Subject: tracked carrier with a small crane

We build orchard and nursery equipment and sell it through dealers. Their customers carry tubs, pumps and full crates by hand along rows that no tractor can enter. We want a battery-driven tracked carrier, steered by radio, with a slewing jib crane on board. We expect to sell 150 a year.

It should carry 500 kg, with room on the bed for three 600 x 400 mm field crates. The crane lifts 100 kg from the ground on either side and sets it on the bed. The hook must hang at least 300 mm outside the edge of the bed and rise 500 mm above it. With the bed empty, the machine must stand a 125 kg overload test on level ground, wherever the crane can point. Customers will also lift on ground 5 degrees out of level.

Fully loaded, it must turn on the spot, climb 10 degrees and reach 2 km/h. Ground pressure should stay under 40 kPa. Gates, sheds and trailers limit it to 1,000 mm wide, 2,100 mm long and 1,850 mm high with the crane lowered, and to 400 kg empty.

A shift is 4 hours at a mean draw of 600 W. Traction must run at 48 V, which our dealers' test gear is made for. A shift's charge must go back within 10 hours from 230 V, through the usual IEC C13 lead. It works in rain and mud. A stop button on the machine, or loss of radio, must halt every motion and hold it on a slope.

Our factory cost should stay below 6,000 euros. Dealers do the repairs, with ordinary tools.

We have sheet-metal, machining, welding and painting departments and an assembly hall. Regular suppliers cover castings, forgings, gears, mouldings, rubber, plating, cable looms and circuit boards.

**Design reasoning**

**What the loads ask for**

The weight budget is 305 kg. Adding up the pieces gives nearer 345 kg, an estimate still to be weighed, so I size for 345.

- Loaded, the machine weighs 845 kg, or 8,290 N.
- The hook carries 981 N, taken as 1,400 N with a snatch.
- The crane would tip the machine most easily over the near end, where the mast stands, so the slew stops short of it.

**Where the mast stands**

| Choice | Option | Outcome |
|---|---|---|
| Mast place | Near end, on the centre line | Taken: 700 mm of reach serves both sides, and the bed stays in one stretch |
| | Corner | 995 mm of reach for the far side (800 - 105 + 300) |
| | Middle of the bed | Leaves 697 mm on each side of it; a third crate fits only where two fill the whole 800 mm width, flush with both edges |
| Traction battery | LiFePO4, 4 x 12.8 V 70 Ah | Taken: 30 kg |
| | Lead-acid for the same shift | 2,400 Wh / (0.8 x 0.82) = 3,660 Wh; at 35 Wh/kg that is 105 kg, which takes the machine to 420 kg |
| Boom angle | Pin in one of three holes | Taken: 4, 19 or 34 degrees |
| | Electric actuator | Must hold 6 kN at the same 185 mm lever; its cost buys only convenience |

The deck is 800 x 1,800 mm. The mast takes the first 405 mm. Behind it lie a 545 mm bay for one crate and an 841 mm raised panel for two.

**Tracks that turn under load**

Each track is 150 mm wide with 944 mm on the ground, and the track centres are 650 mm apart. Sprocket and idler stand clear of hard ground, so the contact length stays at 1.45 times the gauge.

- Turning on the spot at a friction of 0.6: 0.6 x 8,290 x 0.944 / 4 / 0.65 = 1,806 N per track. At the 103 mm pitch radius that is 186 N·m, and 5% rolling drag makes it 208.
- Climbing 10 degrees with 5% rolling drag: 8,290 x 0.224 / 2 x 0.103 = 96 N·m per side.

A 750 W, 3,000 rpm motor with a 50:1 gearbox gives 110 N·m rated and 250 peak. At 60 rpm the nine-tooth sprocket moves 648 mm per turn, which is 2.3 km/h.

The gearbox rides on the sprocket shaft, and a torque arm on a pin keeps it from turning. Peak torque puts about 137 MPa of torsion in the 21 mm that the keyway leaves of the 25 mm shaft end, so the shaft is 42CrMo4. The peak track pull of 2.4 kN loads the outer 6206 bearing with 4.5 kN, before track tension and the torque arm's reaction.

**Keeping the near end down**

The slew ends at 120 degrees each way, and two screws in the slew wheel meet one in the guard floor at 122. The worst lever is therefore 872 x cos 60° + 68 = 504 mm from the first road roller. That roller stands as close behind the sprocket as the teeth allow. Rollers and idler hubs are steel, because weight behind that line holds the machine down and the 400 kg limit leaves room for it.

**Mast, slew and boom**

Thimble, sling and hook hang 538 mm below the sheave. The boom has two places for the sheave, 400 and 750 mm from its pivot. Only the outer one reaches 300 mm past the bed, so the loads below are worked there. The pivot at 1,519 mm puts the hook at least 589 mm above the raised panel. The winch still ends at 1,662 mm with the boom in its lowest hole.

- The 80 x 4 column sees 1,400 x 0.872 = 1,221 N·m, or 71 MPa.
- The 50 x 70 x 3 boom sees 1,102 N·m at its pivot, or 88 MPa.
- Two taper roller bearings, 80 mm apart, take the mast moment as a couple of about 15 kN.

On a 5 degree slope, slewing takes 981 x 0.872 x sin 5° = 75 N·m, plus about 3 for the boom. The gearmotor may give only about 35 N·m at its shaft. A 17:64 gear pair turns that into 130 N·m peak and 90 rated. The motor's 0.15 N·m brake holds 0.15 x 200 x 64/17 = 113 N·m.

The bought 12 V winch gives 75 N·m rated; 100 kg on its drum needs 35. A load limiter stops the lift at 125 kg, and a limit switch stops the hook below the boom.

**Pieces for 150 machines a year**

At this volume and cost aim no piece gets a tool of its own.

| Pieces | Material | Process and what it asks |
|---|---|---|
| Rims, rails, sills, crossmembers, ribs | S235 tube | Sawn, drilled, welded; closed tubes get vents |
| Hull sides, beam plates, webs, torque arms, lashing eyes | S355, 2.5 to 6 mm | Laser; flat outlines |
| Hull pan, control panel | S235, 2 mm | Laser and brake |
| Raised panel | S355, 2 mm | Laser and brake; 3 mm inside radius, open corners |
| Sprockets, idlers | Wear steel 450 HB, 15 mm | Laser, drilled |
| Rollers, hubs, housings, axles, sheave | C45 | Turned |
| Drive shafts, slew gears | 42CrMo4 | Turned; milled or hobbed |
| Column, spindle, sleeve | S355 | Sawn or turned; column and spindle are welded |
| Boom | S355 tube | Sawn, drilled, sheave slots milled |
| Electrics plate | Aluminium 5052, 5 mm | Laser, tapped |
| Relay board | FR4 | Etched |

Tracks, motors, gearboxes, winch, hook, bearings, batteries, charger, controllers and radio are bought.

**Power and leads**

Four batteries store 3,584 Wh, and a shift takes 2,400. The 6 A charger returns those 47 Ah in 8 hours through a C14 inlet. A separate 12 V battery, charged from the traction set, feeds winch and slew.

Stop button, radio relay and charger interlock lie in series with the coils of all three contactors. When power drops, the brakes close.

The winch leads cross the slew in an 850 mm loop, clamped at column and boom, which is why the slew isn't endless.

**Assembly and dealer repair**

1. Weld and coat the chassis.
2. Fit the idlers, the drive shafts in their housings, and the sprockets; then the rollers, since the sprocket teeth reach between the first one's flanges.
3. Slide the gearmotors onto shaft and pin, then fit the tracks.
4. Fit batteries and electrics, and close the deck.
5. Add mast, slew drive, guard, head and boom.

A gearmotor comes out through the bay with its track in place. One bolt holds each roller.

**Check against the brief**

- Bed load 500 kg: to be tested. The rim alone would see 73 MPa with all of it on the raised panel.
- Three crates: met for crates up to 300 mm high, but they stand to the right, because the mast harness rises over the bed's left front. The two on the raised panel need lashing, since the rails are level with it. Four eyes on the side rims give 25 mm straps a hold; a pull of 2,500 N straight up puts 39 MPa in an eye's root. A strap straight across the nearer crate would rub on the mast harness. So it runs slantwise, from 980 mm along the deck on the right to 1,450 on the left, and passes about 30 mm behind the harness. Its slant turns about 800 N of that pull along the deck, against the eye's 6 mm thickness, and the root then sees about 105 MPa, which S355 bears. The farther crate's strap runs straight across at 1,555.
- Lifting 100 kg onto the bed: met for the lift, 35 against 75 N·m at the winch; missed for placing crates. With the sheave at its outer place, the hook comes down 956 to 1,082 mm along the deck, and every crate must be pushed from there to its own place by hand, at least 73 mm for the nearest and 473 for the farthest, which stands a crate's 400 mm further on. Question to the buyer: will that push do? A boom that reaches every place costs money and tipping margin.
- Hook outside the bed: met with the sheave at its outer place, 346 mm at the highest boom setting and 472 at the lowest; the inner place gives 123 at most.
- Hook above the bed: met, at least 589 mm.
- Overload of 125 kg: to be tested. The estimate is 345 kg x 0.409 m / 0.504 m = 280 kg over the near end, and about 197 sideways, which governs.
- Lifting at 5 degrees: slew torque met, 78 against 90 N·m. Tipping is to be tested: the rope hangs 137 mm further out. A slew to 170 degrees would make the lever 1,064 mm and the limit roughly 120 kg, while the limiter allows 125. That is why the slew ends at 120 degrees each way: the lever is 872 x cos 60° + 68 + 137 = 641 mm and the limit 199 kg, which leaves the side to govern at roughly 138.
- Turn on the spot: met at a friction of 0.6, 208 against 250 N·m, on peak torque only.
- Climb: met, 96 against 110 N·m.
- Speed: met, 2.3 km/h.
- Ground pressure: met as a mean, which is how the trade quotes it: with bed and hook loaded, 945 kg x 9.81 / (2 x 0.15 x 0.944 m) = 33 kPa. An evenly loaded bed raises the far end of the tracks to roughly 65 on firm ground; in softer soil the idler, whose track stands 20 mm clear, comes to carry too.
- Width: met, 800 mm over the deck and about 875 over the harness and the lashing eyes.
- Length: met, 1,831 mm over the stop button.
- Height: met, 1,662 mm.
- Mass: met by estimate, 345 kg; to be weighed.
- Shift: met at 48 V, 67% of the charge.
- Recharge: met above 0 °C, 47 Ah / 6 A = 8 hours; open in frost.
- Stop and hold: met by the circuit for the tracks, and for the crane on up to 5 degrees; missed for a full hook that is driven onto a steeper slope. Each track brake holds 200 N·m, and a 10 degree slope asks for 74. The slew brake's 113 N·m hold a full hook on 5 degrees, but not on 10, which ask for about 155. So a tilt switch on the relay board opens the winch's lifting coil above 5 degrees. The tracks, too, may drive only with the hook in its stowing loop. What senses the hook there, how that lead crosses the slew, and how a hook let down on steep ground gets home have to be worked out. Whether it also stows with the sheave at its outer place must still be checked.
- Rain and mud: to be tested. Wheel and drive bearings sit behind lip seals.
- Dealer repairs: met for gearmotors and whole rollers; changing wheel bearings also takes a press.
- Cost: not costed. Sawn and laser-cut pieces, the bought winch and the pinned boom serve it.

Three weak spots stay open. The beam plates' welds are where I expect fatigue first, since every loaded turn bends them. Their stress range has to be worked out; if it is too high, the plates get thicker. The hull clears the ground by only 62 mm. Question to the buyer: are the ruts in the rows shallower than that? If not, the hull has to sit higher. The batteries refuse charge below 0 °C, so they need a heater unless the buyer can name a frost-free place to charge.

**Open points**

- The hook's interlock with the tracks holds up release; the model that follows doesn't have it yet.
- So does the buyer's answer on pushing crates, since another boom would change the tipping sums.
- So do the tests of bed load, overload, tipping at 5 degrees, and rain and mud, as well as the weighing and the costing.
- The fatigue sum for the beam plates' welds and the buyer's answers on ruts and frost must also be in before release.

design.py (build123d, millimetres) builds the pieces and their assembly, and ends with product, the parts list, where each made piece names the folder of its shop programs. Its other words: bodies: what moves as one, the first standing still; joins: how the copies of a body hold; joints: a tree, each at 0 in the pose drawn; flexible: thin and springy; stops: copies that meet at the end of a range; couples: gears, screws, belts and cables; followers: pushed along until they touch; rolls: how it runs on the floor; cables: drawn only; order: each copy with the way it comes from, and how far; show: about six seconds of the product at work; comes_out: pulls right out; along: threaded on before the wire is fixed; bends: pressed aside as the other moves; in_place: wound, tied or threaded where it sits; carries: the load of its use; yearly: how many are made in a year; spec: the ratings, loads, sizes and flows of such a product; drives: what moves each axis; tools: tool points with their payload; unit: two parts of one bought reducer or screw; tolerances: datums, sizes and fits that matter, by piece. Part 1 of 4:

FILE: design.py
"""Radio-controlled tracked carrier with a slewing jib crane. y runs from the crane end along the deck."""

import math

from build123d import *


# Deck
DECK_W, DECK_L, DECK_Z = 800, 1800, 370
RIM, TUBE_WALL = 40, 2
RIM_Z = DECK_Z - RIM
OPENING_X = DECK_W / 2 - RIM
VENT = 5  # lets air and water out of welded tubes
SILL_W, SILL_H, SILL_X, SILL_SETBACK = 40, 70, 215, 8
SILL_Z, SILL_IN = RIM_Z - SILL_H, SILL_X - SILL_W / 2
CAP_T = 3
SILL_L = DECK_L - 2 * (SILL_SETBACK + CAP_T)
RAIL_W, RAIL_H, RAIL_WALL, RAIL_START = 30, 50, 1.5, 415
RAIL_X, RAIL_L, RAIL_MID = (DECK_W - RAIL_W) / 2, DECK_L - RAIL_START - 2 * CAP_T, (DECK_L + RAIL_START) / 2
BEARER, BEARER_WALL, BEARER_Y, BEARER_HOLE_OFFSET = 35, 3, (410, 950), 7
SEAT_Z = RIM_Z + BEARER
FENDER_T, FENDER_X, FENDER_L = 1, (233.7, 375), 1760  # closes the hull above each track
FENDER_DRAIN, FENDER_DRAIN_STEP, FENDER_DRAINS = (80, 10), 200, 9  # under the deck's side seams, so that rain falls outside the hull
HARNESS_Y, HARNESS_HOLE, HARNESS_BORE, TAB_X = 1400, 25, 19, -202
SEAM = 2.5
PANEL_T, PANEL_END = 3, 405
PANEL_TOP = SEAT_Z + PANEL_T
PANEL_SEAL, SKIRT_SEAL = 3.5, (2 * OPENING_X, 10, 7)  # sponge strips that close the seams across the hull, squeezed by 29 %
MAST_Y, FOOT, FOOT_T, FOOT_BOLTS, FOOT_DRAIN = 210, 210, 12, 165, 30
PANEL_BOLT_X, PANEL_BOLT_Y, PANEL_MID_BOLT_Y = 272, 112, 152
PANEL_BOLTS = [(sx * PANEL_BOLT_X, sy * PANEL_BOLT_Y) for sy in (-1, 1) for sx in (-1, 1)] + [(0, -PANEL_MID_BOLT_Y), (0, PANEL_MID_BOLT_Y)]
MAST_BOLTS = [(sx * FOOT_BOLTS / 2, sy * FOOT_BOLTS / 2) for sy in (-1, 1) for sx in (-1, 1)]
BACKING_T, BACKING_W, BACKING_ARM, BACKING_WINDOW = 12, 210, 32, 140
BAY_T, BAY_Y, BAY_SCREW_X = 2.5, (407.5, 953), (-330, -110, 110, 330)
BAY_SCREWS = [(x, y) for y in (BEARER_Y[0] + BEARER_HOLE_OFFSET, BEARER_Y[1] - BEARER_HOLE_OFFSET) for x in BAY_SCREW_X]
SHEET_T, SHEET_R = 2, 2
LID_W, LID_Y, LID_RELIEF = 737, (955, 1796), 2
LID_R = 1.5 * SHEET_T  # the raised panel is of S355, which takes a wider bend than the mild steel sheet
LID_L, LID_MID = LID_Y[1] - LID_Y[0], sum(LID_Y) / 2
LID_RIB, LID_RIB_L, LID_RIB_Y = 25, LID_W - 2 * (SHEET_T + LID_R), (1235, 1515)
LUG, LUG_X, LUG_SCREW_H, SKIRT_HOLE = (24, 30, 8), 200, 20, 7  # hold the raised panel's far skirt
CLIP_Y, CLIP_L, CLIP_W, CLIP_T, CLIP_TAIL = 1050, 36, 30, 3, 12
RIVET_NUT = (9, 12)  # M6, wherever a screw goes into a tube
LASH_T, LASH_H, LASH_REACH, LASH_HOLE, LASH_HOLE_AT = 6, RIM - 4 * TUBE_WALL, 30, 16, 16  # as high as the flat of the rim's face
LASHINGS = [(-1, 1450), (-1, 1555), (1, 980), (1, 1555)]  # side and y; the left ones stand behind the mast harness
FLOOR_RIB_W, FLOOR_RIB_L = 20, 700

# Hull
HULL_X, HULL_T, HULL_Z, PAN_T, PAN_R = 220, 2.5, 62, 2, 2
HULL_IN, FLOOR_Z = HULL_X - HULL_T, HULL_Z + PAN_T
HULL_FOOT_Y, HULL_LEAN = 72, 0.25  # the ends lean out by a quarter of their height
FASCIA_Z, FASCIA_RETURN, CONTROLS_Z, CONTROLS_STEP = 276, 24, 308, 100
INLET_CUT, INLET_SCREWS, METER_CUT, STOP_HOLE = (27.5, 20), 40, (45.5, 26.5), 22.3  # IEC 60320 C14 cut-out; 22 mm button
EARTH_X, BOOT_WALL, BOOT_L, BOOT_GRIP = -45, 1.5, 38, 1.7  # behind the control panel
PAN_SETBACK, PAN_LAP = 70, 10  # the far end stands back between the hull's sides, which guard the isolator
TOW_HOLE, TOW_AT = 25, (1738, 230)
ISOLATOR_Z, ISOLATOR_OFFSET, ISOLATOR_CASE = 220, 110, (56, 56, 40)  # in the far end
CROSS, CROSS_WALL, CROSS_L, CROSS_Z, CROSS_Y, CROSS_HOLE_X = 40, 3, 780, 150, (445, 990, 1430), 175
CROSS_SPOTS = [(y, CROSS_Z - drop) for y, drop in zip(CROSS_Y, (40, 0, 0))]  # the gearmotors pass over the first, the tension screws through the last
CUT_PLAY = 0.3
CROSS_HOLE = (CROSS + 2 * CUT_PLAY, CROSS + 2 * CUT_PLAY, 1.6 * CROSS_WALL)  # takes the sharpest corners of EN 10219; the tube bears on its loaded edge

# Tracks and running gear
TRACK_X, TRACK_W, TRACK_PITCH, TRACK_LINKS, SPROCKET_TEETH = 325, 150, 72, 50, 9
PITCH_R = SPROCKET_TEETH * TRACK_PITCH / (2 * math.pi)
WHEEL_R, CARCASS_T, TRACK_T = 94, 20, 36
SPROCKET_Y, AXLE_Z, IDLER_Y, IDLER_Z = 150, 140, 1626, CROSS_Z  # both end wheels stand clear of hard ground, so the machine steers on its rollers
LUG_ROOT = [(14, 20), (42, 20), (74.5, 3), (74.5, -29), (42, -23), (14, -19)]
LUG_TOP = [(18, 13), (38, 13), (68, -3), (68, -22), (38, -16), (18, -12)]
LUG_STAGGER, TOOTH_HOLE, HORN_H = 1 / 8, (26, 40), 20
SPROCKET_T, SPROCKET_TIP_R, TOOTH_ROOT_W, TOOTH_TIP_W, SPROCKET_PCD, SPROCKET_WINDOW, SPROCKET_WINDOW_R = 15, 112, 34, 15, 70, 36, 64
AXLE_D, AXLE_PLAY, AXLE_L, AXLE_BORE = 20, 0.02, 109.2, 12.5  # the standing inner rings slide on, the seal sleeves are bonded on
WHEEL_BEARING = (AXLE_D, 47, 14)  # 6204-2RS C3
WHEEL_SEAL, SEAL_SLEEVE_L, WHEEL_SEAT = (25, 47, 7), 10.5, 22.5  # a lip seal on a hardened sleeve keeps mud from each bearing
ROLLER_D, ROLLER_W, ROLLER_GROOVE, ROLLER_NECK, WHEEL_BORE, WHEEL_RELIEF = 90, 105, (62, 56), (50, 46), 30, 41  # groove and neck: width and diameter
AXLE_COLLAR, AXLE_COLLAR_L = 24, ROLLER_W - 2 * WHEEL_SEAT - 0.2  # keeps a roller's axle between its bearings
ROAD_START, ROLLER_STEP, ROAD_ROLLERS, TOP_Y = 278, 236, 5, 760  # 944 on the ground, 1.45 times the gauge; the first roller is the tipping line when the crane lifts over the near end
ROAD_Z = TRACK_T + ROLLER_D / 2
TOP_Z = AXLE_Z + (IDLER_Z - AXLE_Z) * (TOP_Y - SPROCKET_Y) / (IDLER_Y - SPROCKET_Y) + WHEEL_R - ROLLER_D / 2
ROLLER_SPOTS = [(ROAD_START + k * ROLLER_STEP, ROAD_Z) for k in range(ROAD_ROLLERS)] + [(TOP_Y, TOP_Z)]
FORK_W, FORK_T, FORK_H, FORK_REACH, BLOCK_T, TENSION_L = 108, 5, 35, 100, 15, 150  # one screw on the track's centre line pushes the idler's fork
FORK_GAP = FORK_W - 2 * FORK_T
IDLER_HUB_D, IDLER_HUB_W, IDLER_FLANGE, IDLER_FLANGE_T, IDLER_PCD = 62, 93.5, 94, 12, 78
IDLER_RIM, IDLER_SPOKE, IDLER_SPOKES = 12, 16, 6
BEAM_T, BEAM_GAP, BEAM_START, BEAM_Z, BEAM_STEP, BEAM_TOP, BEAM_EAR = 4, AXLE_L + 0.3, 250, 58, 146, 186, 24  # welded on spacers, and masked at the axles: the wheels slide in, and their bolts close the gap
BEAM_NOSE, IDLER_TRAVEL, IDLER_SLOT_W, IDLER_AXLE_L = 28, 38, AXLE_D + 0.5, 118.5  # the idler's axle slides free between its washers
BEAM_WINDOW_H, BEAM_WINDOW_Z, BEAM_WINDOWS = 60, 134, [(740, 110), (885, 130), (1110, 160), (1280, 130)]
SPANNER_WINDOW, SPANNER_LAND = (30, 54), 6  # either side of the last crossmember, for the tension nuts
WEB_T, WEB_END, WEB_SLOT = 3, 10, 48  # joins both plates into a channel over the idler's overhang
LARGE_WASHER, WELD_NUT = (13, 37, 3), (19, 19, 9.5)  # ISO 7093 and DIN 928, M12

# Track drives, measured outward from the hull's wall
DRIVE_BEARING, DRIVE_SEAL, DRIVE_CIRCLIP = (30, 62, 16), (40, 62, 7), (65, 2.15)  # 6206-2RS C3; groove to DIN 472
HOUSING_PILOT, HOUSING_PILOT_L, HOUSING_FLANGE, HOUSING_FLANGE_T, HOUSING_D, HOUSING_L, HOUSING_BORE, HOUSING_PCD = 70, 5.5, 104, 10, 71, 80, 54, 85
BEARING_AT, BEARING_FLOAT = (0, 52), 1  # the outer bearing locates the shaft, the inner one floats
SEAL_AT, SHAFT_SPACER_D = 72, 38
GEARBOX, GEARBOX_W, GEARBOX_HUB_W, GEARBOX_SPIGOT, GEARBOX_PCD = (96, 144, 174), 106, 112, 80, 95  # size 63 side face: spigot 80, M8 on 95
INPUT_OFFSET, TRACK_RATIO, MOTOR_AT = 63, 50, 106
SHAFT_IN_D, SHAFT_OUT_D, COLLAR_D, COLLAR_L, SHAFT_THREAD, SHAFT_SHORT = 25, 28, 36, 20, 24, 2
HUB_START, HUB_END, HUB_FLANGE, HUB_FLANGE_T, HUB_PILOT = BEARING_AT[1] + DRIVE_BEARING[2], 157, 90, 13, 48
GEARBOX_END = -COLLAR_L - GEARBOX_HUB_W
SHAFT_START, SHAFT_END = GEARBOX_END + SHAFT_SHORT, HUB_END - SHAFT_SHORT
KEY, KEY_SEAT, KEY_AT = (8, 7, 80), 4, (GEARBOX_END + GEARBOX_HUB_W / 2, 112)  # DIN 6885 A; 93 MPa on its flank at the peak torque
END_WASHER = (42, 8)
SPROCKET_AT = TRACK_X - HULL_X - SPROCKET_T / 2
DOUBLER_T, DOUBLER_BACK, WELD_ROOM = 6, 130, 6  # carries the track's pull into the hull
GEARBOX_X = HULL_X + KEY_AT[0]
ARM_T, ARM_R, ARM_HEAD, ARM_EYE, ARM_BUSH, ARM_PIN = 6, 110, 116, 50, (30, 12), (16, 28)  # the gearbox rides on the shaft; this arm alone keeps it from turning
MOTOR_D, MOTOR_L, MOTOR_FLANGE_T, MOTOR_SCREWS, MOTOR_PILOT, MOTOR_SHAFT, MOTOR_BOX = 86, 140, 10, 69.6, 73, 14, 70  # NEMA 34 face
BRAKE_L, BRAKE_PCD, BRAKE_LEVER = 36, 72, 100

# Batteries and electrics
BATTERY, CRANE_BATTERY, BATTERY_PLAY, DIVIDER = (135, 224, 178), (181, 77, 167), 2.5, (160, 25, 3)  # cases are sold 2 over size, and swell
BATTERY_GAP = DIVIDER[2] + 2 * BATTERY_PLAY
BATTERY_Y = [CROSS_Y[0] + CROSS / 2 + BATTERY_PLAY + BATTERY[1] / 2 + k * (BATTERY[1] + BATTERY_GAP) for k in range(2)]
CRANE_BATTERY_Y = CROSS_Y[2] + CROSS / 2 + BATTERY_PLAY + CRANE_BATTERY[1] / 2
BATTERY_SPOTS = [(s * (BATTERY[0] + BATTERY_GAP) / 2, y) for y in BATTERY_Y for s in (-1, 1)]
FLOOR_BAR_Y = [*[BATTERY_Y[0] + (k - 0.5) * (BATTERY[1] + BATTERY_GAP) for k in range(3)], *[CRANE_BATTERY_Y + s * (CRANE_BATTERY[1] + BATTERY_GAP) / 2 for s in (-1, 1)]]
LIMBER = 8  # lets water past the floor bars
STRAP_W, CRANE_STRAP_W, STRAP_FOOT, STRAP_STUD = 40, 25, 36, 22  # the narrow one keeps clear of the posts
PAD, PAD_H = (80, 25, 10), 7.2  # foam, squeezed by 28 %
BELT_T, BELT_H = 3.5, 20  # foam round each battery's foot takes up the play
STRAP_HOLE = 8
STRAP_SPAN, CRANE_STRAP_SPAN = 2 * (BATTERY[0] + BATTERY_PLAY) + BATTERY_GAP, CRANE_BATTERY[0] + 2 * BATTERY_PLAY
STRAP_H, CRANE_STRAP_H = BATTERY[2] + PAD_H, CRANE_BATTERY[2] + PAD_H
CHARGER, CHARGER_Y, CHARGER_GLANDS = (170, 90, 50), 1592, {"mains": -60, "plus": 10, "minus": 35, "inhibit": 60}
STUDS = [(s * (span / 2 + STRAP_STUD), y) for span, y in ((STRAP_SPAN, BATTERY_Y[0]), (STRAP_SPAN, BATTERY_Y[1]), (CRANE_STRAP_SPAN, CRANE_BATTERY_Y), (CHARGER[0], CHARGER_Y)) for s in (-1, 1)]
TRAY_W, TRAY_T, TRAY_Y = 380, 5, (975, 1448)
TRAY_Z = CROSS_Z + CROSS / 2 + TRAY_T
TRAY_SCREWS = [(s * CROSS_HOLE_X, y) for y in CROSS_Y[1:] for s in (-1, 1)]
EAR_T, EAR = 3, 8
UNITS = {  # case (x, y, z) and places on the electrics plate; each has a screw in an ear at both ends
    "Track controller": ((100, 130, 50), [(-110, 1090), (110, 1090)]),
    "Contactor": ((44, 44, 60), [(0, 1046), (0, 1128)]),
    "Fuse holder": ((30, 70, 35), [(-45, 1230), (45, 1230)]),
    "Small fuse holder": ((30, 50, 25), [(-130, 1232)]),
    "Crane fuse holder": ((45, 50, 25), [(0, 1232)]),
    "Load limiter": ((44, 44, 30), [(-50, 1326)]),
    "Slew driver": ((70, 44, 30), [(42, 1326)]),
    "Converter": ((74, 74, 32), [(130, 1230)]),
    "Winch contactor": ((76, 56, 48), [(-130, 1340)]),
    "Receiver": ((55, 80, 25), [(130, 1360)]),
}
WAYS = {"Crane fuse holder": 3}  # terminals at each end, where there are more than two
UNIT_SCREWS = [(x, y + s * (case[1] / 2 + EAR)) for case, spots in UNITS.values() for x, y in spots for s in (-1, 1)]
BOARD, BOARD_T, BOARD_AT, BOARD_INSET, BOARD_LIFT = (100, 70), 1.6, (0, 1403), 5, 10
BOARD_HOLES = [(sx * (BOARD[0] / 2 - BOARD_INSET), sy * (BOARD[1] / 2 - BOARD_INSET)) for sx in (-1, 1) for sy in (-1, 1)]
BOARD_POSTS = [(BOARD_AT[0] + x, BOARD_AT[1] + y) for x, y in BOARD_HOLES]

# Mast, by height above the floor
FOOT_TOP = PANEL_TOP + FOOT_T
COLUMN_D, COLUMN_WALL, COLUMN_TOP = 80, 4, 1128
AERIAL_Z, AERIAL_R, AERIAL_HOLE, AERIAL_TAB_W = 860, 85, 6.5, 24  # SMA bulkhead on a tab behind the column
P_CLIP_Z, P_CLIP_D, P_CLIP_W, P_CLIP_T, P_CLIP_LINER, P_CLIP_REACH = 1060, 12, 15, 0.8, 1.5, 21  # squeezes the winch's leads behind the column
P_CLIP_R = P_CLIP_D / 2 + P_CLIP_LINER + P_CLIP_T
GUSSET_T, GUSSET_REACH, GUSSET_H, GUSSET_SHOULDER, GUSSET_ANGLES = 6, 45, 165, 90, (90, 210, 330)
SADDLE_T, SADDLE_W, SADDLE_FACE, SADDLE_Z, BRACKET_BOLT_X = 15, 132, 56, (959, 1027, 1095), 57
BRACKET_T, BRACKET_R, BRACKET_W, BRACKET_Z, SHELF_W, SHELF_REACH, SHELF_Z = 6, 8, 138, 940, 96, 168, 1126
GEARHEAD, GEARHEAD_L, GEARHEAD_PCD, GEARHEAD_PILOT, GEARHEAD_SHAFT, SLEW_MOTOR_END = 80, 54, 94, 34, 15, 942
GEARHEAD_SCREWS = [(sx * GEARHEAD_PCD / 8 ** 0.5, sy * GEARHEAD_PCD / 8 ** 0.5) for sx in (-1, 1) for sy in (-1, 1)]
GUARD_Z, GUARD_TOP, GUARD_R, GUARD_NOSE_R, BAND_T, GUARD_CAP_HOLE = 1140, 1201, 106, 50, 1.5, 30

# Slew joint
MODULE, PINION_TEETH, WHEEL_TEETH, BACKLASH = 3, 17, 64, 0.15
CENTRES = MODULE * (PINION_TEETH + WHEEL_TEETH) / 2
WHEEL_Z, WHEEL_W, PINION_Z, PINION_W, PINION_WASHER = 1152, 20, 1150, 24, (22, 4)
SPINDLE_COLLAR, SPINDLE_PILOT, SPINDLE_PILOT_L, SPINDLE_WAIST, SPINDLE_THREAD, SPINDLE_TOP = 104, 71.5, 30, 46, 35, 1276
LOWER_BEARING, LOWER_Z, UPPER_BEARING, UPPER_Z, SLEW_SEAL = (50, 80, 20), 1162, (40, 68, 19), 1242, (60, 80, 8)  # 32010, 32008; the seal's lip faces outward and lets surplus grease out
SLEEVE_D, SLEEVE_Z, SLEEVE_TOP = 92, 1150, 1280
SLEEVE_FLANGE, SLEEVE_FLANGE_T, SLEEVE_BORE, WHEEL_PCD, NIPPLE_Z = 126, 10, 62, 110, 1266
GUARD_FLOOR_T, GUARD_FLOOR_PCD, GUARD_POSTS, PINION_HOLE = 4, 90, [(-48, -104), (48, -104)], 62
SLEW_LIMIT, STOP_R, TARGET_R, SENSOR_OUT = 120, 70, 84, 3  # two screw heads meet at 122 degrees; the switches stand 1 below their target
SLEW_SPREAD = 50  # from the wheel's back to its stop and target on each side; they keep the load from tipping the machine over its near end
SLEW_RUN_ON = 2.5  # the switches trip so far ahead of the limit, which leaves the driver's ramp room to stop the head
SENSOR_ANGLES = [90 + s * (180 - SLEW_LIMIT - SLEW_SPREAD + SLEW_RUN_ON - math.degrees(5 / TARGET_R)) for s in (-1, 1)]  # they trip at the edge of the target's head
HEAD_PCD, HEAD_SCREW_ANGLES, HEAD_THREAD = 80, (-20, 20, 160, 200), 14

# Head and boom
SLEW, LUFF, LUFF_STEP, LUFF_TOP = 25, 4, 15, 42  # the boom's stops lie at level and at LUFF_TOP, clear of its pinned settings
HEAD_W, HEAD_L, HEAD_T = 92, 100, 8
HEAD_TOP = SLEEVE_TOP + HEAD_T
PIVOT_Y, PIVOT_Z, PIN_R, PIN_D = 85, 1519, 185, 12
CHEEK_T, CHEEK_GAP = 8, 52
CHEEK = [(-42, 0), (46, 0), (76, 100), (114, 132), (114, 257), (-124, 244), (-124, 167), (-103, 131), (-50, 98)]
BOOM_W, BOOM_H, BOOM_WALL, BOOM_HEEL, BOOM_TIP, STATIONS = 50, 70, 3, -235, 915, (400, 750)
SLOT_W, SLOT_L = 24, 110
TIE_D, TIE_AT = 16, -180
STUB, STUB_WALL, STUB_L, STUB_BACK, STUB_REACH = 40, 3, 60, 16, 85  # butts on the front tie when the boom is level: 9.4 kN with 100 kg at the outer station
LOOP_D, LOOP_X, LOOP_Y, LOOP_R = 10, 28, 150, 15
WINCH_PLATE_X, WINCH_PLATE_L, WINCH_PLATE_T, WINCH_BOLT_X = (-100, 180), 84, 5, 60
EYE_SCREW_X, LEAD_X, EYE_W, LEAD_GROMMET = 150, 196, 26, (16, 12)  # the grommet grips the winch's leads
WINCH_AT, WINCH_H, DRUM_R, DRUM_FLANGE_R, DRUM_W, ROPE_D = WINCH_PLATE_L / 2, 52, 36, 44, 82, 4
SHEAVE_D, SHEAVE_W, SHEAVE_PITCH_R, SHEAVE_GROOVE_R, SHEAVE_FLARE, SHEAVE_SHOULDER = 86, 16, 39, 2.5, 20, 28
SHEAVE_BEARING, CIRCLIP_GROOVE = (PIN_D, 32, 10), (33.7, 1.3)  # 6201-2RS C3, DIN 472
BUSH_HOLE, BUSH_FLANGE, BUSH_FLANGE_T, BUSH_L = 17, 22, 1.5, (BOOM_W - SHEAVE_BEARING[2]) / 2 + 0.35  # they clamp the bearing, not the tube
KEEPER_AT = SHEAVE_D / 2 + 4  # a screw that keeps the rope in the groove
ROPE_Y = PIVOT_Y + STATIONS[0] * math.cos(math.radians(LUFF)) + SHEAVE_PITCH_R
ROPE_Z = PIVOT_Z + STATIONS[0] * math.sin(math.radians(LUFF))
THIMBLE_Z, THIMBLE_R, THIMBLE_BAR, FERRULE_D, FERRULE_TOP, BUFFER_D, BUFFER_AT = 1421, 14, 7, 11, 31, 32, 33
# The hoist's limit switch sits on the boom's right flank, at either station; its places are along and up from the sheave
LIMIT_CASE, LIMIT_AT, LIMIT_SCREWS, LIMIT_PIVOT, LIMIT_SHAFT = (24, 62, 54), -109, [(-128, -14), (-128, 14)], (-90, -16), 8
LIMIT_EYE, LIMIT_EYE_AT, LIMIT_ROD, LIMIT_BEND, LIMIT_SWING = (100, 24), (12, -72), 6, (40, -24), 12  # the buffer lifts the eye, and the contact opens after 3 degrees
HANK_AT, HANK_X, HANK_R, HANK_PITCH, HANK_TURNS = 185, 33.5, 29, 4.4, 2  # the switch's spare lead for the outer station, tied up on the boom's right flank
HOOK_BOWL, HOOK_EYE, HOOK_EYE_R, HOOK_EYE_BAR, SLING_R, SLING_D = 14, 78, 14, 10, 8.2, 6
SLING_Z, LOOP_Z = THIMBLE_Z - THIMBLE_R, SLEEVE_TOP + HEAD_T / 2
STOWED = math.degrees(math.atan2(ROPE_Y - LOOP_Y, SLING_Z - LOOP_Z))
HOOK_AT = HOOK_BOWL - LOOP_D / 2 - 0.1
SLING_AT = HOOK_EYE + HOOK_EYE_R + SLING_R - (SLING_D + HOOK_EYE_BAR) / 2 - 0.05
SLING_L = math.hypot(ROPE_Y - LOOP_Y, SLING_Z - LOOP_Z) - HOOK_AT - SLING_AT - SLING_R + (SLING_D + THIMBLE_BAR) / 2 + 0.1

# Standard threads and fits
COARSE = {3: 0.5, 4: 0.7, 5: 0.8, 6: 1, 8: 1.25, 10: 1.5, 12: 1.75}
CLEAR = {3: 3.4, 4: 4.5, 5: 5.5, 6: 6.6, 8: 9, 10: 11, 12: 13.5}
TAP_DRILL = {3: 2.5, 4: 3.3, 5: 4.2, 6: 5, 8: 6.8, 10: 8.5, 12: 10.2}
ACROSS_FLATS = {3: 5.5, 5: 8, 6: 10, 8: 13, 10: 16, 12: 18}
M6_WASHER, M10_WASHER = (6.4, 12, 1.6), (10.5, 20, 2)  # ISO 7089
LEAD_IN, SLIP = 0.8, 0.04
SEAT_FIT, JOURNAL_FIT = 0.02, 0.012  # interference of turning outer rings, and of the drive bearings
CONE_PLAY, KEYED_PLAY = 0.024, 0.01  # both slew cones slide on; keyed hubs are a push fit
BASE = (Align.CENTER, Align.CENTER, Align.MIN)
TOP = (Align.CENTER, Align.CENTER, Align.MAX)
X, Y, Z = Vector(1, 0, 0), Vector(0, 1, 0), Vector(0, 0, 1)
SIDES = (-1, 1)


def at(point, up=Z, along=None):
    """A place whose z points up and whose x points along."""
    return Location(Plane(origin=point, z_dir=up, x_dir=along or (Y if abs(Vector(up).X) > 0.9 else X)))


def polar(r, degrees):
    return r * math.cos(math.radians(degrees)), r * math.sin(math.radians(degrees))


def tube_section(w, h, wall):
    """Hollow section across X with the corner radii of EN 10219."""
    with BuildSketch(Plane.YZ) as section:
        RectangleRounded(w, h, 2 * wall)
        RectangleRounded(w - 2 * wall, h - 2 * wall, wall, mode=Mode.SUBTRACT)
    return section.sketch


def turned_section(points):
    """Half section of a round piece from (radius, z) or (radius, z, chamfer)."""
    corners = []
    for before, here, after in zip(points[-1:] + points[:-1], points, points[1:] + points[:1]):
        spot = Vector(here[:2])
        corners += [spot + (Vector(end[:2]) - spot).normalized() * here[2] for end in (before, after)] if len(here) > 2 else [spot]
    return Plane.XZ * Face(Wire.make_polygon(corners))


def folded_section(points, t, r):
    """Section of folded sheet in XZ: points are the corners of its underside, r the inside radius."""
    spots = [Vector(p) for p in points]
    ways = [(b - a).normalized() for a, b in zip(spots, spots[1:])]
    skins = []
    for depth in (0, t):
        edges, start = [], spots[0] + Z.cross(ways[0]) * depth
        for corner, into, out in zip(spots[1:], ways, ways[1:]):
            back = (r + t if into.cross(out).Z > 0 else r) * math.tan(math.radians(into.get_angle(out)) / 2)
            a, b = corner - into * back + Z.cross(into) * depth, corner + out * back + Z.cross(out) * depth
            edges += [Edge.make_line(start, a), Edge.make_tangent_arc(a, into, b)]
            start = b
        skins.append(edges + [Edge.make_line(start, spots[-1] + Z.cross(ways[-1]) * depth)])
    ends = [Edge.make_line(spots[k], spots[k] + Z.cross(ways[k]) * t) for k in (0, -1)]
    return Plane.XZ * Face(Wire(skins[0] + skins[1] + ends))


def gear_outline(teeth):
    """Involute teeth of 20 degrees, the first on +x."""
    pitch_r, pressure = MODULE * teeth / 2, math.radians(20)
    base_r, root_r, tip_r = pitch_r * math.cos(pressure), pitch_r - 1.25 * MODULE, pitch_r + MODULE
    half = (math.pi * MODULE / 2 - BACKLASH) / (2 * pitch_r) + math.tan(pressure) - pressure
    start_r = max(base_r, root_r + 0.3 * MODULE)
    radii = [start_r + (tip_r - start_r) * k / 5 for k in range(6)]
    flank = [(r, math.degrees(half - math.tan(math.acos(base_r / r)) + math.acos(base_r / r))) for r in radii]
    foot, step, edges = flank[0][1] + math.degrees(0.08 * MODULE / root_r), 360 / teeth, []
    for k in range(teeth):
        for side in SIDES:
            edges.append(Edge.make_spline([Vector(polar(r, k * step + side * a)) for r, a in flank]))
            edges.append(Edge.make_line(polar(start_r, k * step + side * flank[0][1]), polar(root_r, k * step + side * foot)))
        edges.append(Edge.make_three_point_arc(*(polar(tip_r, k * step + side * flank[-1][1]) for side in (-1, 0, 1))))
        edges.append(Edge.make_three_point_arc(*(polar(root_r, k * step + a) for a in (foot, step / 2, step - foot))))
    return Face(Wire(edges))


GUARD_TANGENT = math.degrees(math.asin((GUARD_R - GUARD_NOSE_R) / CENTRES))


def pear(inset=0.0):
    """Outline of the guard round wheel and pinion."""
    (bx, by), (nx, ny) = polar(GUARD_R - inset, -GUARD_TANGENT), polar(GUARD_NOSE_R - inset, -GUARD_TANGENT)
    with BuildSketch() as outline:
        with BuildLine():
            ThreePointArc((bx, by), (0, GUARD_R - inset), (-bx, by))
            Line((-bx, by), (-nx, ny - CENTRES))
            ThreePointArc((-nx, ny - CENTRES), (0, inset - GUARD_NOSE_R - CENTRES), (nx, ny - CENTRES))
            Line((nx, ny - CENTRES), (bx, by))
        make_face()
    return outline.sketch


def drill_depth(size, thread):
    return thread + 4 * COARSE[size]


def blind_thread(size, thread):
    """Cuts a tapped blind hole down from each current place."""
    Cylinder(size / 2, thread, align=TOP, mode=Mode.SUBTRACT)
    Cylinder(TAP_DRILL[size] / 2, drill_depth(size, thread), align=TOP, mode=Mode.SUBTRACT)


# Chassis

def mitred_rim(length, hole_at=None):
    """Rim tube with its long side toward -y."""
    with BuildPart() as rim:
        extrude(tube_section(RIM, RIM, TUBE_WALL), amount=length / 2, both=True)
        with BuildSketch():
            Polygon((-length / 2 - RIM, -1.5 * RIM), (length / 2 + RIM, -1.5 * RIM), (length / 2 - 2 * RIM, 1.5 * RIM), (2 * RIM - length / 2, 1.5 * RIM), align=None)
        extrude(amount=RIM, both=True, mode=Mode.INTERSECT)
        with Locations(at((0, RIM / 2, 0), Y)):
            Hole(VENT / 2, 2 * TUBE_WALL)
        if hole_at is not None:
            with Locations(at((hole_at, 0, 0), Y)):
                Hole(HARNESS_HOLE / 2)
    return rim.part


LEFT_RIM_HOLE = DECK_L / 2 - HARNESS_Y


def make_end_rim():
    return mitred_rim(DECK_W)


def make_right_rim():
    return mitred_rim(DECK_L)


def make_left_rim():
    return mitred_rim(DECK_L, LEFT_RIM_HOLE)


def make_sill():
    with BuildPart() as sill:
        extrude(tube_section(SILL_W, SILL_H, TUBE_WALL), amount=SILL_L / 2, both=True)
        with Locations((0, 0, SILL_H / 2)):
            Hole(VENT / 2, 2 * TUBE_WALL)
    return sill.part


def tube_cap(w, h, wall):
    with BuildPart() as cap:
        with BuildSketch():
            RectangleRounded(w, h, 2 * wall)
        extrude(amount=CAP_T)
    return cap.part


def make_sill_cap():
    return tube_cap(SILL_W, SILL_H, TUBE_WALL)


def make_rail_cap():
    return tube_cap(RAIL_W, RAIL_H, RAIL_WALL)


def make_side_rail():
    with BuildPart() as rail:
        extrude(tube_section(RAIL_W, RAIL_H, RAIL_WALL), amount=RAIL_L / 2, both=True)
        with Locations((CLIP_Y - RAIL_MID, 0, RAIL_H / 2)):
            Hole(RIVET_NUT[0] / 2, 2 * RAIL_WALL)
    return rail.part


def make_lashing_eye():
    """Stands out along x from the rim's face."""
    with BuildPart() as eye:
        with BuildSketch() as outline:
            Rectangle(LASH_REACH, LASH_H, align=(Align.MIN, Align.CENTER))
            fillet(outline.vertices().group_by(Axis.X)[-1], 12)
            with Locations((LASH_HOLE_AT, 0)):
                Circle(LASH_HOLE / 2, mode=Mode.SUBTRACT)
        extrude(amount=LASH_T / 2, both=True)
    return eye.part


def make_floor_rib():
    with BuildPart() as rib:
        extrude(tube_section(FLOOR_RIB_W, BEARER, TUBE_WALL), amount=FLOOR_RIB_L / 2, both=True)
    return rib.part


def make_harness_tab():
    with BuildPart() as tab:
        with BuildSketch() as outline:
            Rectangle(RIM, RIM)
            fillet(outline.vertices().group_by(Axis.Y)[-1], 8)
            Circle(HARNESS_HOLE / 2, mode=Mode.SUBTRACT)
        extrude(amount=TUBE_WALL)
    return tab.part


def make_bearer():
    with BuildPart() as bearer:
        extrude(tube_section(BEARER, BEARER, BEARER_WALL), amount=OPENING_X, both=True)
        with Locations(*[(x, BEARER_HOLE_OFFSET, BEARER / 2) for x in BAY_SCREW_X]):
            Hole(RIVET_NUT[0] / 2, 2 * BEARER_WALL)
    return bearer.part


def make_front_crossmember():
    with BuildPart() as member:
        extrude(tube_section(CROSS, CROSS, CROSS_WALL), amount=CROSS_L / 2, both=True)
    return member.part


def make_crossmember():
    with BuildPart() as member:
        add(make_front_crossmember())
        with Locations(*[(s * CROSS_HOLE_X, 0, CROSS / 2) for s in SIDES]):
            Hole(RIVET_NUT[0] / 2, 2 * CROSS_WALL)
        with Locations(*[at((s * TRACK_X, 0, 0), Y) for s in SIDES]):
            Hole(CLEAR[12] / 2)
    return member.part


def make_fender():
    """Its outer edge lies toward +x."""
    with BuildPart() as fender:
        with BuildSketch():
            Rectangle(FENDER_X[1] - FENDER_X[0], FENDER_L)
            with Locations((OPENING_X - SEAM - sum(FENDER_X) / 2, 0)):
                with GridLocations(0, FENDER_DRAIN_STEP, 1, FENDER_DRAINS):
                    SlotOverall(*FENDER_DRAIN, rotation=90, mode=Mode.SUBTRACT)
        extrude(amount=FENDER_T)
    return fender.part


BACKING_Y = (RIM - MAST_Y, BEARER_Y[0] - BEARER / 2 - MAST_Y)


def make_backing_plate():
    with BuildPart() as plate:
        with BuildSketch() as outline:
            with Locations((0, sum(BACKING_Y) / 2)):
                Rectangle(BACKING_W, BACKING_Y[1] - BACKING_Y[0])
            with GridLocations(0, 2 * PANEL_BOLT_Y, 1, 2):
                Rectangle(2 * OPENING_X, BACKING_ARM)
            fillet([v for v in outline.vertices() if abs(v.X) < BACKING_W and abs(v.Y) < PANEL_BOLT_Y + BACKING_ARM], 10)
            Circle(BACKING_WINDOW / 2, mode=Mode.SUBTRACT)
        extrude(amount=BACKING_T)
        with Locations(*MAST_BOLTS, *PANEL_BOLTS):
            Hole(12 / 2)
    return plate.part


def hull_half(z):
    """Half the hull's length at height z."""
    return DECK_L / 2 - HULL_FOOT_Y + HULL_LEAN * (z - HULL_Z)


HOUSING_SCREWS = [polar(HOUSING_PCD / 2, 45 + 90 * k) for k in range(4)]


def drive_holes(d):
    with BuildSketch() as holes:
        Circle((HOUSING_PILOT + CUT_PLAY) / 2)
        with Locations(*HOUSING_SCREWS):
            Circle(d / 2)
    return holes.sketch


def make_hull_side():
    """Its origin is the middle of the lower edge."""
    holes = drive_holes(CLEAR[8])
    with BuildPart() as side:
        with BuildSketch():
            Polygon((-hull_half(HULL_Z), 0), (hull_half(HULL_Z), 0), (hull_half(SILL_Z), SILL_Z - HULL_Z), (-hull_half(SILL_Z), SILL_Z - HULL_Z), align=None)
            with Locations(*[(y - DECK_L / 2, z - HULL_Z - CUT_PLAY) for y, z in CROSS_SPOTS]):
                RectangleRounded(*CROSS_HOLE, mode=Mode.SUBTRACT)
            with Locations((SPROCKET_Y - DECK_L / 2, AXLE_Z - HULL_Z)):
                add(holes, mode=Mode.SUBTRACT)
            with Locations((TOW_AT[0] - DECK_L / 2, TOW_AT[1] - HULL_Z)):
                Circle(TOW_HOLE / 2, mode=Mode.SUBTRACT)
        extrude(amount=HULL_T)
    return side.part


def make_drive_doubler():
    """Its origin is the sprocket's axis."""
    holes, low, high = drive_holes(8), FLOOR_Z + WELD_ROOM, SILL_Z - WELD_ROOM
    front = [(DECK_L / 2 - hull_half(z) + PAN_T + WELD_ROOM - SPROCKET_Y, z - AXLE_Z) for z in (high, low)]
    with BuildPart() as doubler:
        with BuildSketch() as outline:
            Polygon(*front, (DOUBLER_BACK, low - AXLE_Z), (DOUBLER_BACK, high - AXLE_Z), align=None)
            fillet(outline.vertices(), 10)
            add(holes, mode=Mode.SUBTRACT)
            with Locations((ARM_R, 0)):
                Circle((ARM_PIN[0] + CUT_PLAY) / 2, mode=Mode.SUBTRACT)
        extrude(amount=DOUBLER_T)
    return doubler.part


def make_torque_pin():
    with BuildPart() as pin:
        Cylinder(ARM_PIN[0] / 2, ARM_PIN[1], align=BASE)
    return pin.part


def pan_end(side, z):
    """The outside of the pan's near (-1) or far (1) end at height z."""
    return side * hull_half(z) - PAN_SETBACK * (side > 0), z - HULL_Z


PAN_LIP_Z = RIM_Z - PAN_T
PAN_SECTION = [pan_end(-1, FASCIA_Z - 0.7), pan_end(-1, HULL_Z), pan_end(1, HULL_Z), pan_end(1, PAN_LIP_Z), (DECK_L / 2 - RIM + PAN_LAP, PAN_LIP_Z - HULL_Z)]
PAN_DRAIN, PAN_DRAINS = 12, [(y - DECK_L / 2, s * 190) for y in (380, 1620) for s in SIDES]


def on_pan_end(side, z):
    """On the outside of that end, facing out."""
    along, up = pan_end(side, z)
    return at((along, 0, up), Vector(side, 0, -HULL_LEAN).normalized(), Y)


def make_hull_pan():
    with BuildPart() as pan:
        extrude(folded_section(PAN_SECTION, PAN_T, PAN_R), amount=HULL_IN, both=True)
        with Locations(*[on_pan_end(end, SILL_Z - 0.7) * Pos(s * (SILL_IN + SILL_W), end * SILL_H, 0) for end in SIDES for s in SIDES]):
            Box(2 * SILL_W, 2 * SILL_H, 2 * PAN_SETBACK, mode=Mode.SUBTRACT)
        for spots, d in (([(y - DECK_L / 2, x) for x, y in STUDS], 6), (PAN_DRAINS, PAN_DRAIN)):
            with Locations(*spots):
                Cylinder(d / 2, PAN_T, align=BASE, mode=Mode.SUBTRACT)
        with Locations(on_pan_end(1, ISOLATOR_Z) * Pos(ISOLATOR_OFFSET, 0)):
            Hole(STOP_HOLE / 2, 2 * PAN_T)
    return pan.part


FASCIA_SECTION = [(FASCIA_Z - CONTROLS_Z, FASCIA_RETURN), (FASCIA_Z - CONTROLS_Z, 0), (RIM_Z - CONTROLS_Z, 0)]


def make_control_panel():
    """Its face lies on z = 0, x points up the machine and y to its right."""
    with BuildPart() as panel:
        extrude(folded_section(FASCIA_SECTION, SHEET_T, SHEET_R), amount=SILL_IN, both=True)
        with BuildSketch():
            Rectangle(*METER_CUT[::-1])
            with Locations((0, CONTROLS_STEP)):
                Circle(STOP_HOLE / 2)
            with Locations((0, -CONTROLS_STEP)):
                RectangleRounded(*INLET_CUT[::-1], 1.5)
                with GridLocations(0, INLET_SCREWS, 1, 2):
                    Circle(CLEAR[3] / 2)
        extrude(amount=SHEET_T, mode=Mode.SUBTRACT)
    return panel.part


def crane_panel_outline(grown=0.0):
    with BuildSketch() as outline:
        with Locations((0, (RIM + SEAM + PANEL_END) / 2 - MAST_Y)):
            RectangleRounded(2 * (OPENING_X - SEAM + grown), PANEL_END - RIM - SEAM + 2 * grown, 2 + grown)
    return outline.sketch


def make_crane_panel():
    with BuildPart() as panel:
        extrude(crane_panel_outline(), amount=PANEL_T)
        with Locations(*MAST_BOLTS, *PANEL_BOLTS):
            Hole(CLEAR[12] / 2)
    return panel.part


def make_bay_floor():
    with BuildPart() as floor:
        with BuildSketch():
            RectangleRounded(2 * (OPENING_X - SEAM), BAY_Y[1] - BAY_Y[0], 2)
            with Locations(*[(x, y - sum(BAY_Y) / 2) for x, y in BAY_SCREWS]):
                Circle(CLEAR[6] / 2, mode=Mode.SUBTRACT)
        extrude(amount=BAY_T)
    return floor.part


LID_SECTIONS = [[(-size / 2, RAIL_H), (-size / 2, 0), (size / 2, 0), (size / 2, RAIL_H)] for size in (LID_W, LID_L)]


def make_raised_panel():
    """It lies on its face, with the skirts up."""
    bend = SHEET_T + LID_R
    with BuildPart() as panel:
        Box(LID_W - 2 * bend, LID_L - 2 * bend, SHEET_T, align=BASE)
        extrude(folded_section(LID_SECTIONS[0], SHEET_T, LID_R), amount=LID_L / 2 - bend - LID_RELIEF, both=True)
        extrude(folded_section(LID_SECTIONS[1], SHEET_T, LID_R).rotate(Axis.Z, 90), amount=LID_W / 2 - bend - LID_RELIEF, both=True)
        with Locations(*[at((s * LUG_X, LID_L / 2, RAIL_H - LUG_SCREW_H), Y) for s in SIDES]):
            Hole(SKIRT_HOLE / 2, 2 * SHEET_T)
    return panel.part


def make_panel_lug():
    with BuildPart() as lug:
        Box(*LUG, align=(Align.CENTER, Align.MIN, Align.MIN))
        with Locations((0, LUG_SCREW_H)):
            Hole(6 / 2)
    return lug.part


def make_panel_rib():
    with BuildPart() as rib:
        extrude(tube_section(LID_RIB, LID_RIB, TUBE_WALL), amount=LID_RIB_L / 2, both=True)
    return rib.part


def make_panel_clip():
    with BuildPart() as clip:
        with BuildSketch():
            with Locations((CLIP_L / 2 - CLIP_TAIL, 0)):
                RectangleRounded(CLIP_L, CLIP_W, 6)
            Circle(CLEAR[6] / 2, mode=Mode.SUBTRACT)
        extrude(amount=CLIP_T)
    return clip.part


def strap_section(span, height):
    """A hat that lies on its crown."""
    half, foot = span / 2 + SHEET_T, span / 2 + STRAP_FOOT
    return [(-foot, height), (-half, height), (-half, 0), (half, 0), (half, height), (foot, height)]


def strap(span, height, width):
    with BuildPart() as hat:
        extrude(folded_section(strap_section(span, height), SHEET_T, SHEET_R), amount=width / 2, both=True)
        with GridLocations(span + 2 * STRAP_STUD, 0, 2, 1):
            Hole(STRAP_HOLE / 2)
    return hat.part


def make_battery_strap():
    return strap(STRAP_SPAN, STRAP_H, STRAP_W)


def make_crane_battery_strap():
    return strap(CRANE_STRAP_SPAN, CRANE_STRAP_H, CRANE_STRAP_W)


def make_battery_divider():
    with BuildPart() as divider:
        Box(*DIVIDER, align=(Align.CENTER, Align.MIN, Align.MIN))
    return divider.part


def make_floor_bar():
    """Ribs the hull's floor from wall to wall and stops the batteries."""
    with BuildPart() as bar:
        with BuildSketch() as outline:
            Rectangle(2 * HULL_IN, DIVIDER[1], align=(Align.CENTER, Align.MIN))
            chamfer(outline.vertices().group_by(Axis.Y)[0], LIMBER)
        extrude(amount=DIVIDER[2])
    return bar.part


TRAY_MID = sum(TRAY_Y) / 2


def make_electrics_plate():
    with BuildPart() as plate:
        with BuildSketch():
            RectangleRounded(TRAY_W, TRAY_Y[1] - TRAY_Y[0], 6)
        extrude(amount=TRAY_T)
        for spots, d in ((TRAY_SCREWS, CLEAR[6]), (UNIT_SCREWS, 5), (BOARD_POSTS, 3)):
            with Locations(*[(x, y - TRAY_MID) for x, y in spots]):
                Hole(d / 2)
    return plate.part


def make_relay_board():
    with BuildPart() as board:
        Box(*BOARD, BOARD_T, align=BASE)
        with Locations(*BOARD_HOLES):
            Hole(3.2 / 2)
    return board.part

# Running gear

def make_beam_plate():
    """Its origin is the idler's axis; its near end leans back, so that the sprocket slides past."""
    nose, ear, nose_low = IDLER_Y + BEAM_NOSE, TOP_Z + BEAM_EAR, 2 * IDLER_Z - BEAM_TOP
    corners = [(BEAM_START, BEAM_Z), (ROAD_START + (ROAD_ROLLERS - 1) * ROLLER_STEP + 40, BEAM_Z), (nose, nose_low), (nose, BEAM_TOP), (TOP_Y + 100, BEAM_TOP),
               (TOP_Y + BEAM_EAR, ear), (TOP_Y - BEAM_EAR, ear), (TOP_Y - 160, BEAM_STEP), (ROAD_START, BEAM_STEP)]
    with BuildPart() as plate:
        with BuildSketch(Plane((-IDLER_Y, -IDLER_Z, 0))) as outline:
            Polygon(*corners, align=None)
            fillet(outline.vertices(), 15)
            with Locations((IDLER_Y, IDLER_Z)):
                SlotCenterToCenter(2 * IDLER_TRAVEL, IDLER_SLOT_W, mode=Mode.SUBTRACT)
            with Locations(*ROLLER_SPOTS):
                Circle(AXLE_BORE / 2, mode=Mode.SUBTRACT)
            with Locations(*[(y, z + CUT_PLAY) for y, z in CROSS_SPOTS]):
                RectangleRounded(*CROSS_HOLE, mode=Mode.SUBTRACT)
            with Locations(*[(CROSS_Y[2] + s * ((CROSS + SPANNER_WINDOW[0]) / 2 + SPANNER_LAND), IDLER_Z) for s in SIDES]):
                RectangleRounded(*SPANNER_WINDOW, 8, mode=Mode.SUBTRACT)
            for y, length in BEAM_WINDOWS:
                with Locations((y, BEAM_WINDOW_Z)):
                    SlotOverall(length, BEAM_WINDOW_H, mode=Mode.SUBTRACT)
        extrude(amount=BEAM_T)
    return plate.part


def make_beam_web():
    """Its origin lies over the idler's axis; the slot clears the idler when it is slid back."""
    start = CROSS_Y[2] - CROSS / 2 - SPANNER_WINDOW[0] - 3 * SPANNER_LAND - IDLER_Y
    with BuildPart() as web:
        with BuildSketch():
            with Locations(((start + WEB_END) / 2, 0)):
                Rectangle(WEB_END - start, BEAM_GAP + BEAM_T)
            RectangleRounded(2 * (WHEEL_R + IDLER_TRAVEL), WEB_SLOT, 12, mode=Mode.SUBTRACT)
        extrude(amount=WEB_T)
    return web.part


def make_fork_leg():
    """Its origin is the idler's axis."""
    with BuildPart() as leg:
        with BuildSketch():
            Rectangle(FORK_REACH + BLOCK_T, FORK_H, align=(Align.MAX, Align.CENTER))
            Circle(FORK_H / 2)
            Circle((AXLE_D + CUT_PLAY) / 2, mode=Mode.SUBTRACT)
        extrude(amount=FORK_T)
    return leg.part


def make_tension_block():
    """The back of the idler's fork."""
    with BuildPart() as block:
        Box(FORK_GAP, FORK_H, BLOCK_T, align=BASE)
        Hole(12 / 2)
    return block.part


def wheel_bore(width):
    """Both seats for bearing and seal of a roller or idler, from the top face down."""
    half, seat = width / 2, (WHEEL_BEARING[1] - SEAT_FIT) / 2
    floor = half - WHEEL_SEAT
    upper = [(seat, half, LEAD_IN), (seat, floor), (WHEEL_RELIEF / 2, floor), (WHEEL_RELIEF / 2, floor - 2), (WHEEL_BORE / 2, floor - 2)]
    return upper + [(r, -z, *rest) for r, z, *rest in upper[::-1]]


def make_roller():
    r, (groove, step), (neck, waist) = ROLLER_D / 2, ROLLER_GROOVE, ROLLER_NECK
    upper = [(waist / 2, neck / 2), (step / 2, neck / 2), (step / 2, groove / 2), (r, groove / 2, 1), (r, ROLLER_W / 2, 2)]
    with BuildPart() as roller:
        revolve(turned_section([*[(x, -z, *rest) for x, z, *rest in upper[::-1]], *upper, *wheel_bore(ROLLER_W)]), Axis.Z)
    return roller.part


IDLER_SCREWS = [polar(IDLER_PCD / 2, k * 360 / IDLER_SPOKES) for k in range(IDLER_SPOKES)]


def make_idler_hub():
    half, r, seat, flange = IDLER_HUB_W / 2, IDLER_HUB_D / 2, -SPROCKET_T / 2, IDLER_FLANGE / 2
    with BuildPart() as hub:
        revolve(turned_section([(r, -half, 1), (r, seat - IDLER_FLANGE_T, 2), (flange, seat - IDLER_FLANGE_T, LEAD_IN), (flange, seat, LEAD_IN), (r, seat), (r, half, 1), *wheel_bore(IDLER_HUB_W)]), Axis.Z)
        with Locations(*IDLER_SCREWS):
            Hole(6 / 2)
    return hub.part


def make_idler():
    """Runs on the track's steel cores, so it is cut from the sprocket's plate."""
    with BuildSketch() as windows:
        Circle(WHEEL_R - IDLER_RIM)
        Circle(IDLER_FLANGE / 2 + 3, mode=Mode.SUBTRACT)
        with PolarLocations(WHEEL_R / 2, IDLER_SPOKES):
            Rectangle(WHEEL_R, IDLER_SPOKE, mode=Mode.SUBTRACT)
        fillet(windows.vertices(), 8)
    with BuildPart() as idler:
        Cylinder(WHEEL_R, SPROCKET_T, align=BASE)
        Hole((IDLER_HUB_D + CUT_PLAY) / 2)
        extrude(windows.sketch, amount=SPROCKET_T, mode=Mode.SUBTRACT)
        with Locations(*IDLER_SCREWS):
            Hole(CLEAR[6] / 2)
    return idler.part


def hollow_axle(length, collar=0):
    with BuildPart() as axle:
        Cylinder((AXLE_D - AXLE_PLAY) / 2, length)
        chamfer(axle.edges().filter_by(GeomType.CIRCLE), LEAD_IN)
        if collar:
            Cylinder(AXLE_COLLAR / 2, collar)
        Hole(AXLE_BORE / 2)
    return axle.part


def make_axle():
    return hollow_axle(AXLE_L, AXLE_COLLAR_L)


def make_idler_axle():
    return hollow_axle(IDLER_AXLE_L)


def spacer(bore, d, length):
    with BuildPart() as ring:
        revolve(turned_section([(bore / 2, 0, 0.3), (d / 2, 0, 0.3), (d / 2, length, 0.3), (bore / 2, length, 0.3)]), Axis.Z)
    return ring.part


def make_shaft_spacer():
    return spacer(DRIVE_BEARING[0] + 0.2, SHAFT_SPACER_D, BEARING_AT[1] - BEARING_AT[0] - DRIVE_BEARING[2])


def make_bearing_housing():
    seat, loose, pilot, clip = (DRIVE_BEARING[1] - JOURNAL_FIT) / 2, (DRIVE_BEARING[1] + KEYED_PLAY) / 2, (HOUSING_PILOT - SLIP) / 2, DRIVE_CIRCLIP[0] / 2
    inner = BEARING_AT[0] + DRIVE_BEARING[2] + BEARING_FLOAT
    with BuildPart() as housing:
        revolve(turned_section([(loose, -HOUSING_PILOT_L, LEAD_IN), (pilot, -HOUSING_PILOT_L, LEAD_IN), (pilot, 0), (HOUSING_FLANGE / 2, 0, LEAD_IN), (HOUSING_FLANGE / 2, HOUSING_FLANGE_T, LEAD_IN),
                                (HOUSING_D / 2, HOUSING_FLANGE_T), (HOUSING_D / 2, HOUSING_L, LEAD_IN), (seat, HOUSING_L, LEAD_IN),
                                (seat, HUB_START + DRIVE_CIRCLIP[1]), (clip, HUB_START + DRIVE_CIRCLIP[1]), (clip, HUB_START), (seat, HUB_START), (seat, BEARING_AT[1]),
                                (HOUSING_BORE / 2, BEARING_AT[1]), (HOUSING_BORE / 2, inner), (loose, inner)]), Axis.Z)
        with Locations(*HOUSING_SCREWS):
            Hole(CLEAR[8] / 2)
    return housing.part


ARM_SCREWS = [polar(GEARBOX_PCD / 2, 45 + 90 * k) for k in range(4)]


def make_torque_arm():
    """Its origin is the sprocket's axis."""
    lean = math.degrees(math.acos((ARM_HEAD - ARM_EYE) / 2 / ARM_R))
    (hx, hy), (ex, ey) = polar(ARM_HEAD / 2, lean), polar(ARM_EYE / 2, lean)
    with BuildPart() as arm:
        with BuildSketch():
            with BuildLine():
                ThreePointArc((hx, hy), (-ARM_HEAD / 2, 0), (hx, -hy))
                Line((hx, -hy), (ARM_R + ex, -ey))
                ThreePointArc((ARM_R + ex, -ey), (ARM_R + ARM_EYE / 2, 0), (ARM_R + ex, ey))
                Line((ARM_R + ex, ey), (hx, hy))
            make_face()
        extrude(amount=ARM_T)
        for spots, d in (([(0, 0)], GEARBOX_SPIGOT + CUT_PLAY), ([(ARM_R, 0)], ARM_BUSH[0]), (ARM_SCREWS, CLEAR[8])):
            with Locations(*spots):
                Hole(d / 2)
    return arm.part


def make_drive_shaft():
    inner, outer, journal, collar = (SHAFT_IN_D - KEYED_PLAY) / 2, (SHAFT_OUT_D - KEYED_PLAY) / 2, (DRIVE_BEARING[0] + JOURNAL_FIT) / 2, BEARING_AT[0]
    with BuildPart() as shaft:
        revolve(turned_section([(0, SHAFT_START), (inner, SHAFT_START, LEAD_IN), (inner, collar - COLLAR_L), (COLLAR_D / 2, collar - COLLAR_L, 0.5), (COLLAR_D / 2, collar, 0.5), (journal, collar),
                                (journal, HUB_START - 2), (outer, HUB_START - 0.5), (outer, SHAFT_END, LEAD_IN), (0, SHAFT_END)]), Axis.Z)
        for z, d in zip(KEY_AT, (SHAFT_IN_D, SHAFT_OUT_D)):
            with BuildSketch(Plane((d / 2 - KEY_SEAT, 0, z), x_dir=Z, z_dir=X)):
                SlotOverall(KEY[2], KEY[0])
            extrude(amount=KEY[1], mode=Mode.SUBTRACT)
        with Locations(at((0, 0, SHAFT_END)), at((0, 0, SHAFT_START), -Z)):
            blind_thread(10, SHAFT_THREAD)
    return shaft.part


HUB_KEYWAY = SHAFT_OUT_D / 2 + 3.3


def make_sprocket_hub():
    boss, pilot, nose, step = DRIVE_SEAL[0] / 2, HUB_PILOT / 2 - 0.15, END_WASHER[0] / 2, SPROCKET_AT + SPROCKET_T
    with BuildPart() as hub:
        revolve(turned_section([(SHAFT_OUT_D / 2, HUB_START, LEAD_IN), (boss, HUB_START, 1.5), (boss, SPROCKET_AT - HUB_FLANGE_T, 2), (HUB_FLANGE / 2, SPROCKET_AT - HUB_FLANGE_T, LEAD_IN),
                                (HUB_FLANGE / 2, SPROCKET_AT, LEAD_IN), (pilot, SPROCKET_AT), (pilot, step), (nose, step + 5), (nose, HUB_END, LEAD_IN), (SHAFT_OUT_D / 2, HUB_END, LEAD_IN)]), Axis.Z)
        Box(HUB_KEYWAY, KEY[0], HUB_END, align=(Align.MIN, Align.CENTER, Align.MIN), mode=Mode.SUBTRACT)
        with PolarLocations(SPROCKET_PCD / 2, 4, 45):
            Cylinder(10 / 2, HUB_END, align=BASE, mode=Mode.SUBTRACT)
    return hub.part


def make_end_washer():
    return make_ring(CLEAR[10], *END_WASHER)


def make_sprocket():
    root = math.sqrt(WHEEL_R ** 2 - TOOTH_ROOT_W ** 2 / 4) - 1
    with BuildPart() as sprocket:
        with BuildSketch() as outline:
            Circle(WHEEL_R)
            with PolarLocations(0, SPROCKET_TEETH):
                Polygon((root, -TOOTH_ROOT_W / 2), (SPROCKET_TIP_R, -TOOTH_TIP_W / 2), (SPROCKET_TIP_R, TOOTH_TIP_W / 2), (root, TOOTH_ROOT_W / 2), align=None)
            fillet([v for v in outline.vertices() if v.center().length > WHEEL_R - 0.5], 5)
            Circle(HUB_PILOT / 2, mode=Mode.SUBTRACT)
            with PolarLocations(SPROCKET_WINDOW_R, 4):
                Circle(SPROCKET_WINDOW / 2, mode=Mode.SUBTRACT)
        extrude(amount=SPROCKET_T)
        with PolarLocations(SPROCKET_PCD / 2, 4, 45):
            Hole(CLEAR[10] / 2)
    return sprocket.part


# Mast and slew joint

def make_mast_foot():
    with BuildPart() as foot:
        with BuildSketch():
            RectangleRounded(FOOT, FOOT, 3)
            Circle(FOOT_DRAIN / 2, mode=Mode.SUBTRACT)
            with Locations(*MAST_BOLTS):
                Circle(CLEAR[12] / 2, mode=Mode.SUBTRACT)
        extrude(amount=FOOT_T)
    return foot.part


def make_column():
    with BuildPart() as column:
        with BuildSketch():
            Circle(COLUMN_D / 2)
            Circle(COLUMN_D / 2 - COLUMN_WALL, mode=Mode.SUBTRACT)
        extrude(amount=COLUMN_TOP - FOOT_TOP)
    return column.part


def make_gusset():
    snipe = 7  # clears the column's weld
    with BuildPart() as gusset:
        with BuildSketch():
            Polygon((snipe, 0), (GUSSET_REACH, 0), (GUSSET_REACH, GUSSET_SHOULDER), (4, GUSSET_H), (0, GUSSET_H), (0, snipe), align=None)
        extrude(amount=GUSSET_T)
    return gusset.part


def make_aerial_tab():
    """Its origin is the column's axis."""
    with BuildPart() as tab:
        with BuildSketch():
            Rectangle(AERIAL_TAB_W, AERIAL_R, align=(Align.CENTER, Align.MIN))
            Circle(COLUMN_D / 2 + 0.1, mode=Mode.SUBTRACT)
            with Locations((0, AERIAL_R)):
                Circle(AERIAL_TAB_W / 2)
                Circle(AERIAL_HOLE / 2, mode=Mode.SUBTRACT)
        extrude(amount=SHEET_T)
    return tab.part


SADDLE_THREAD = 16
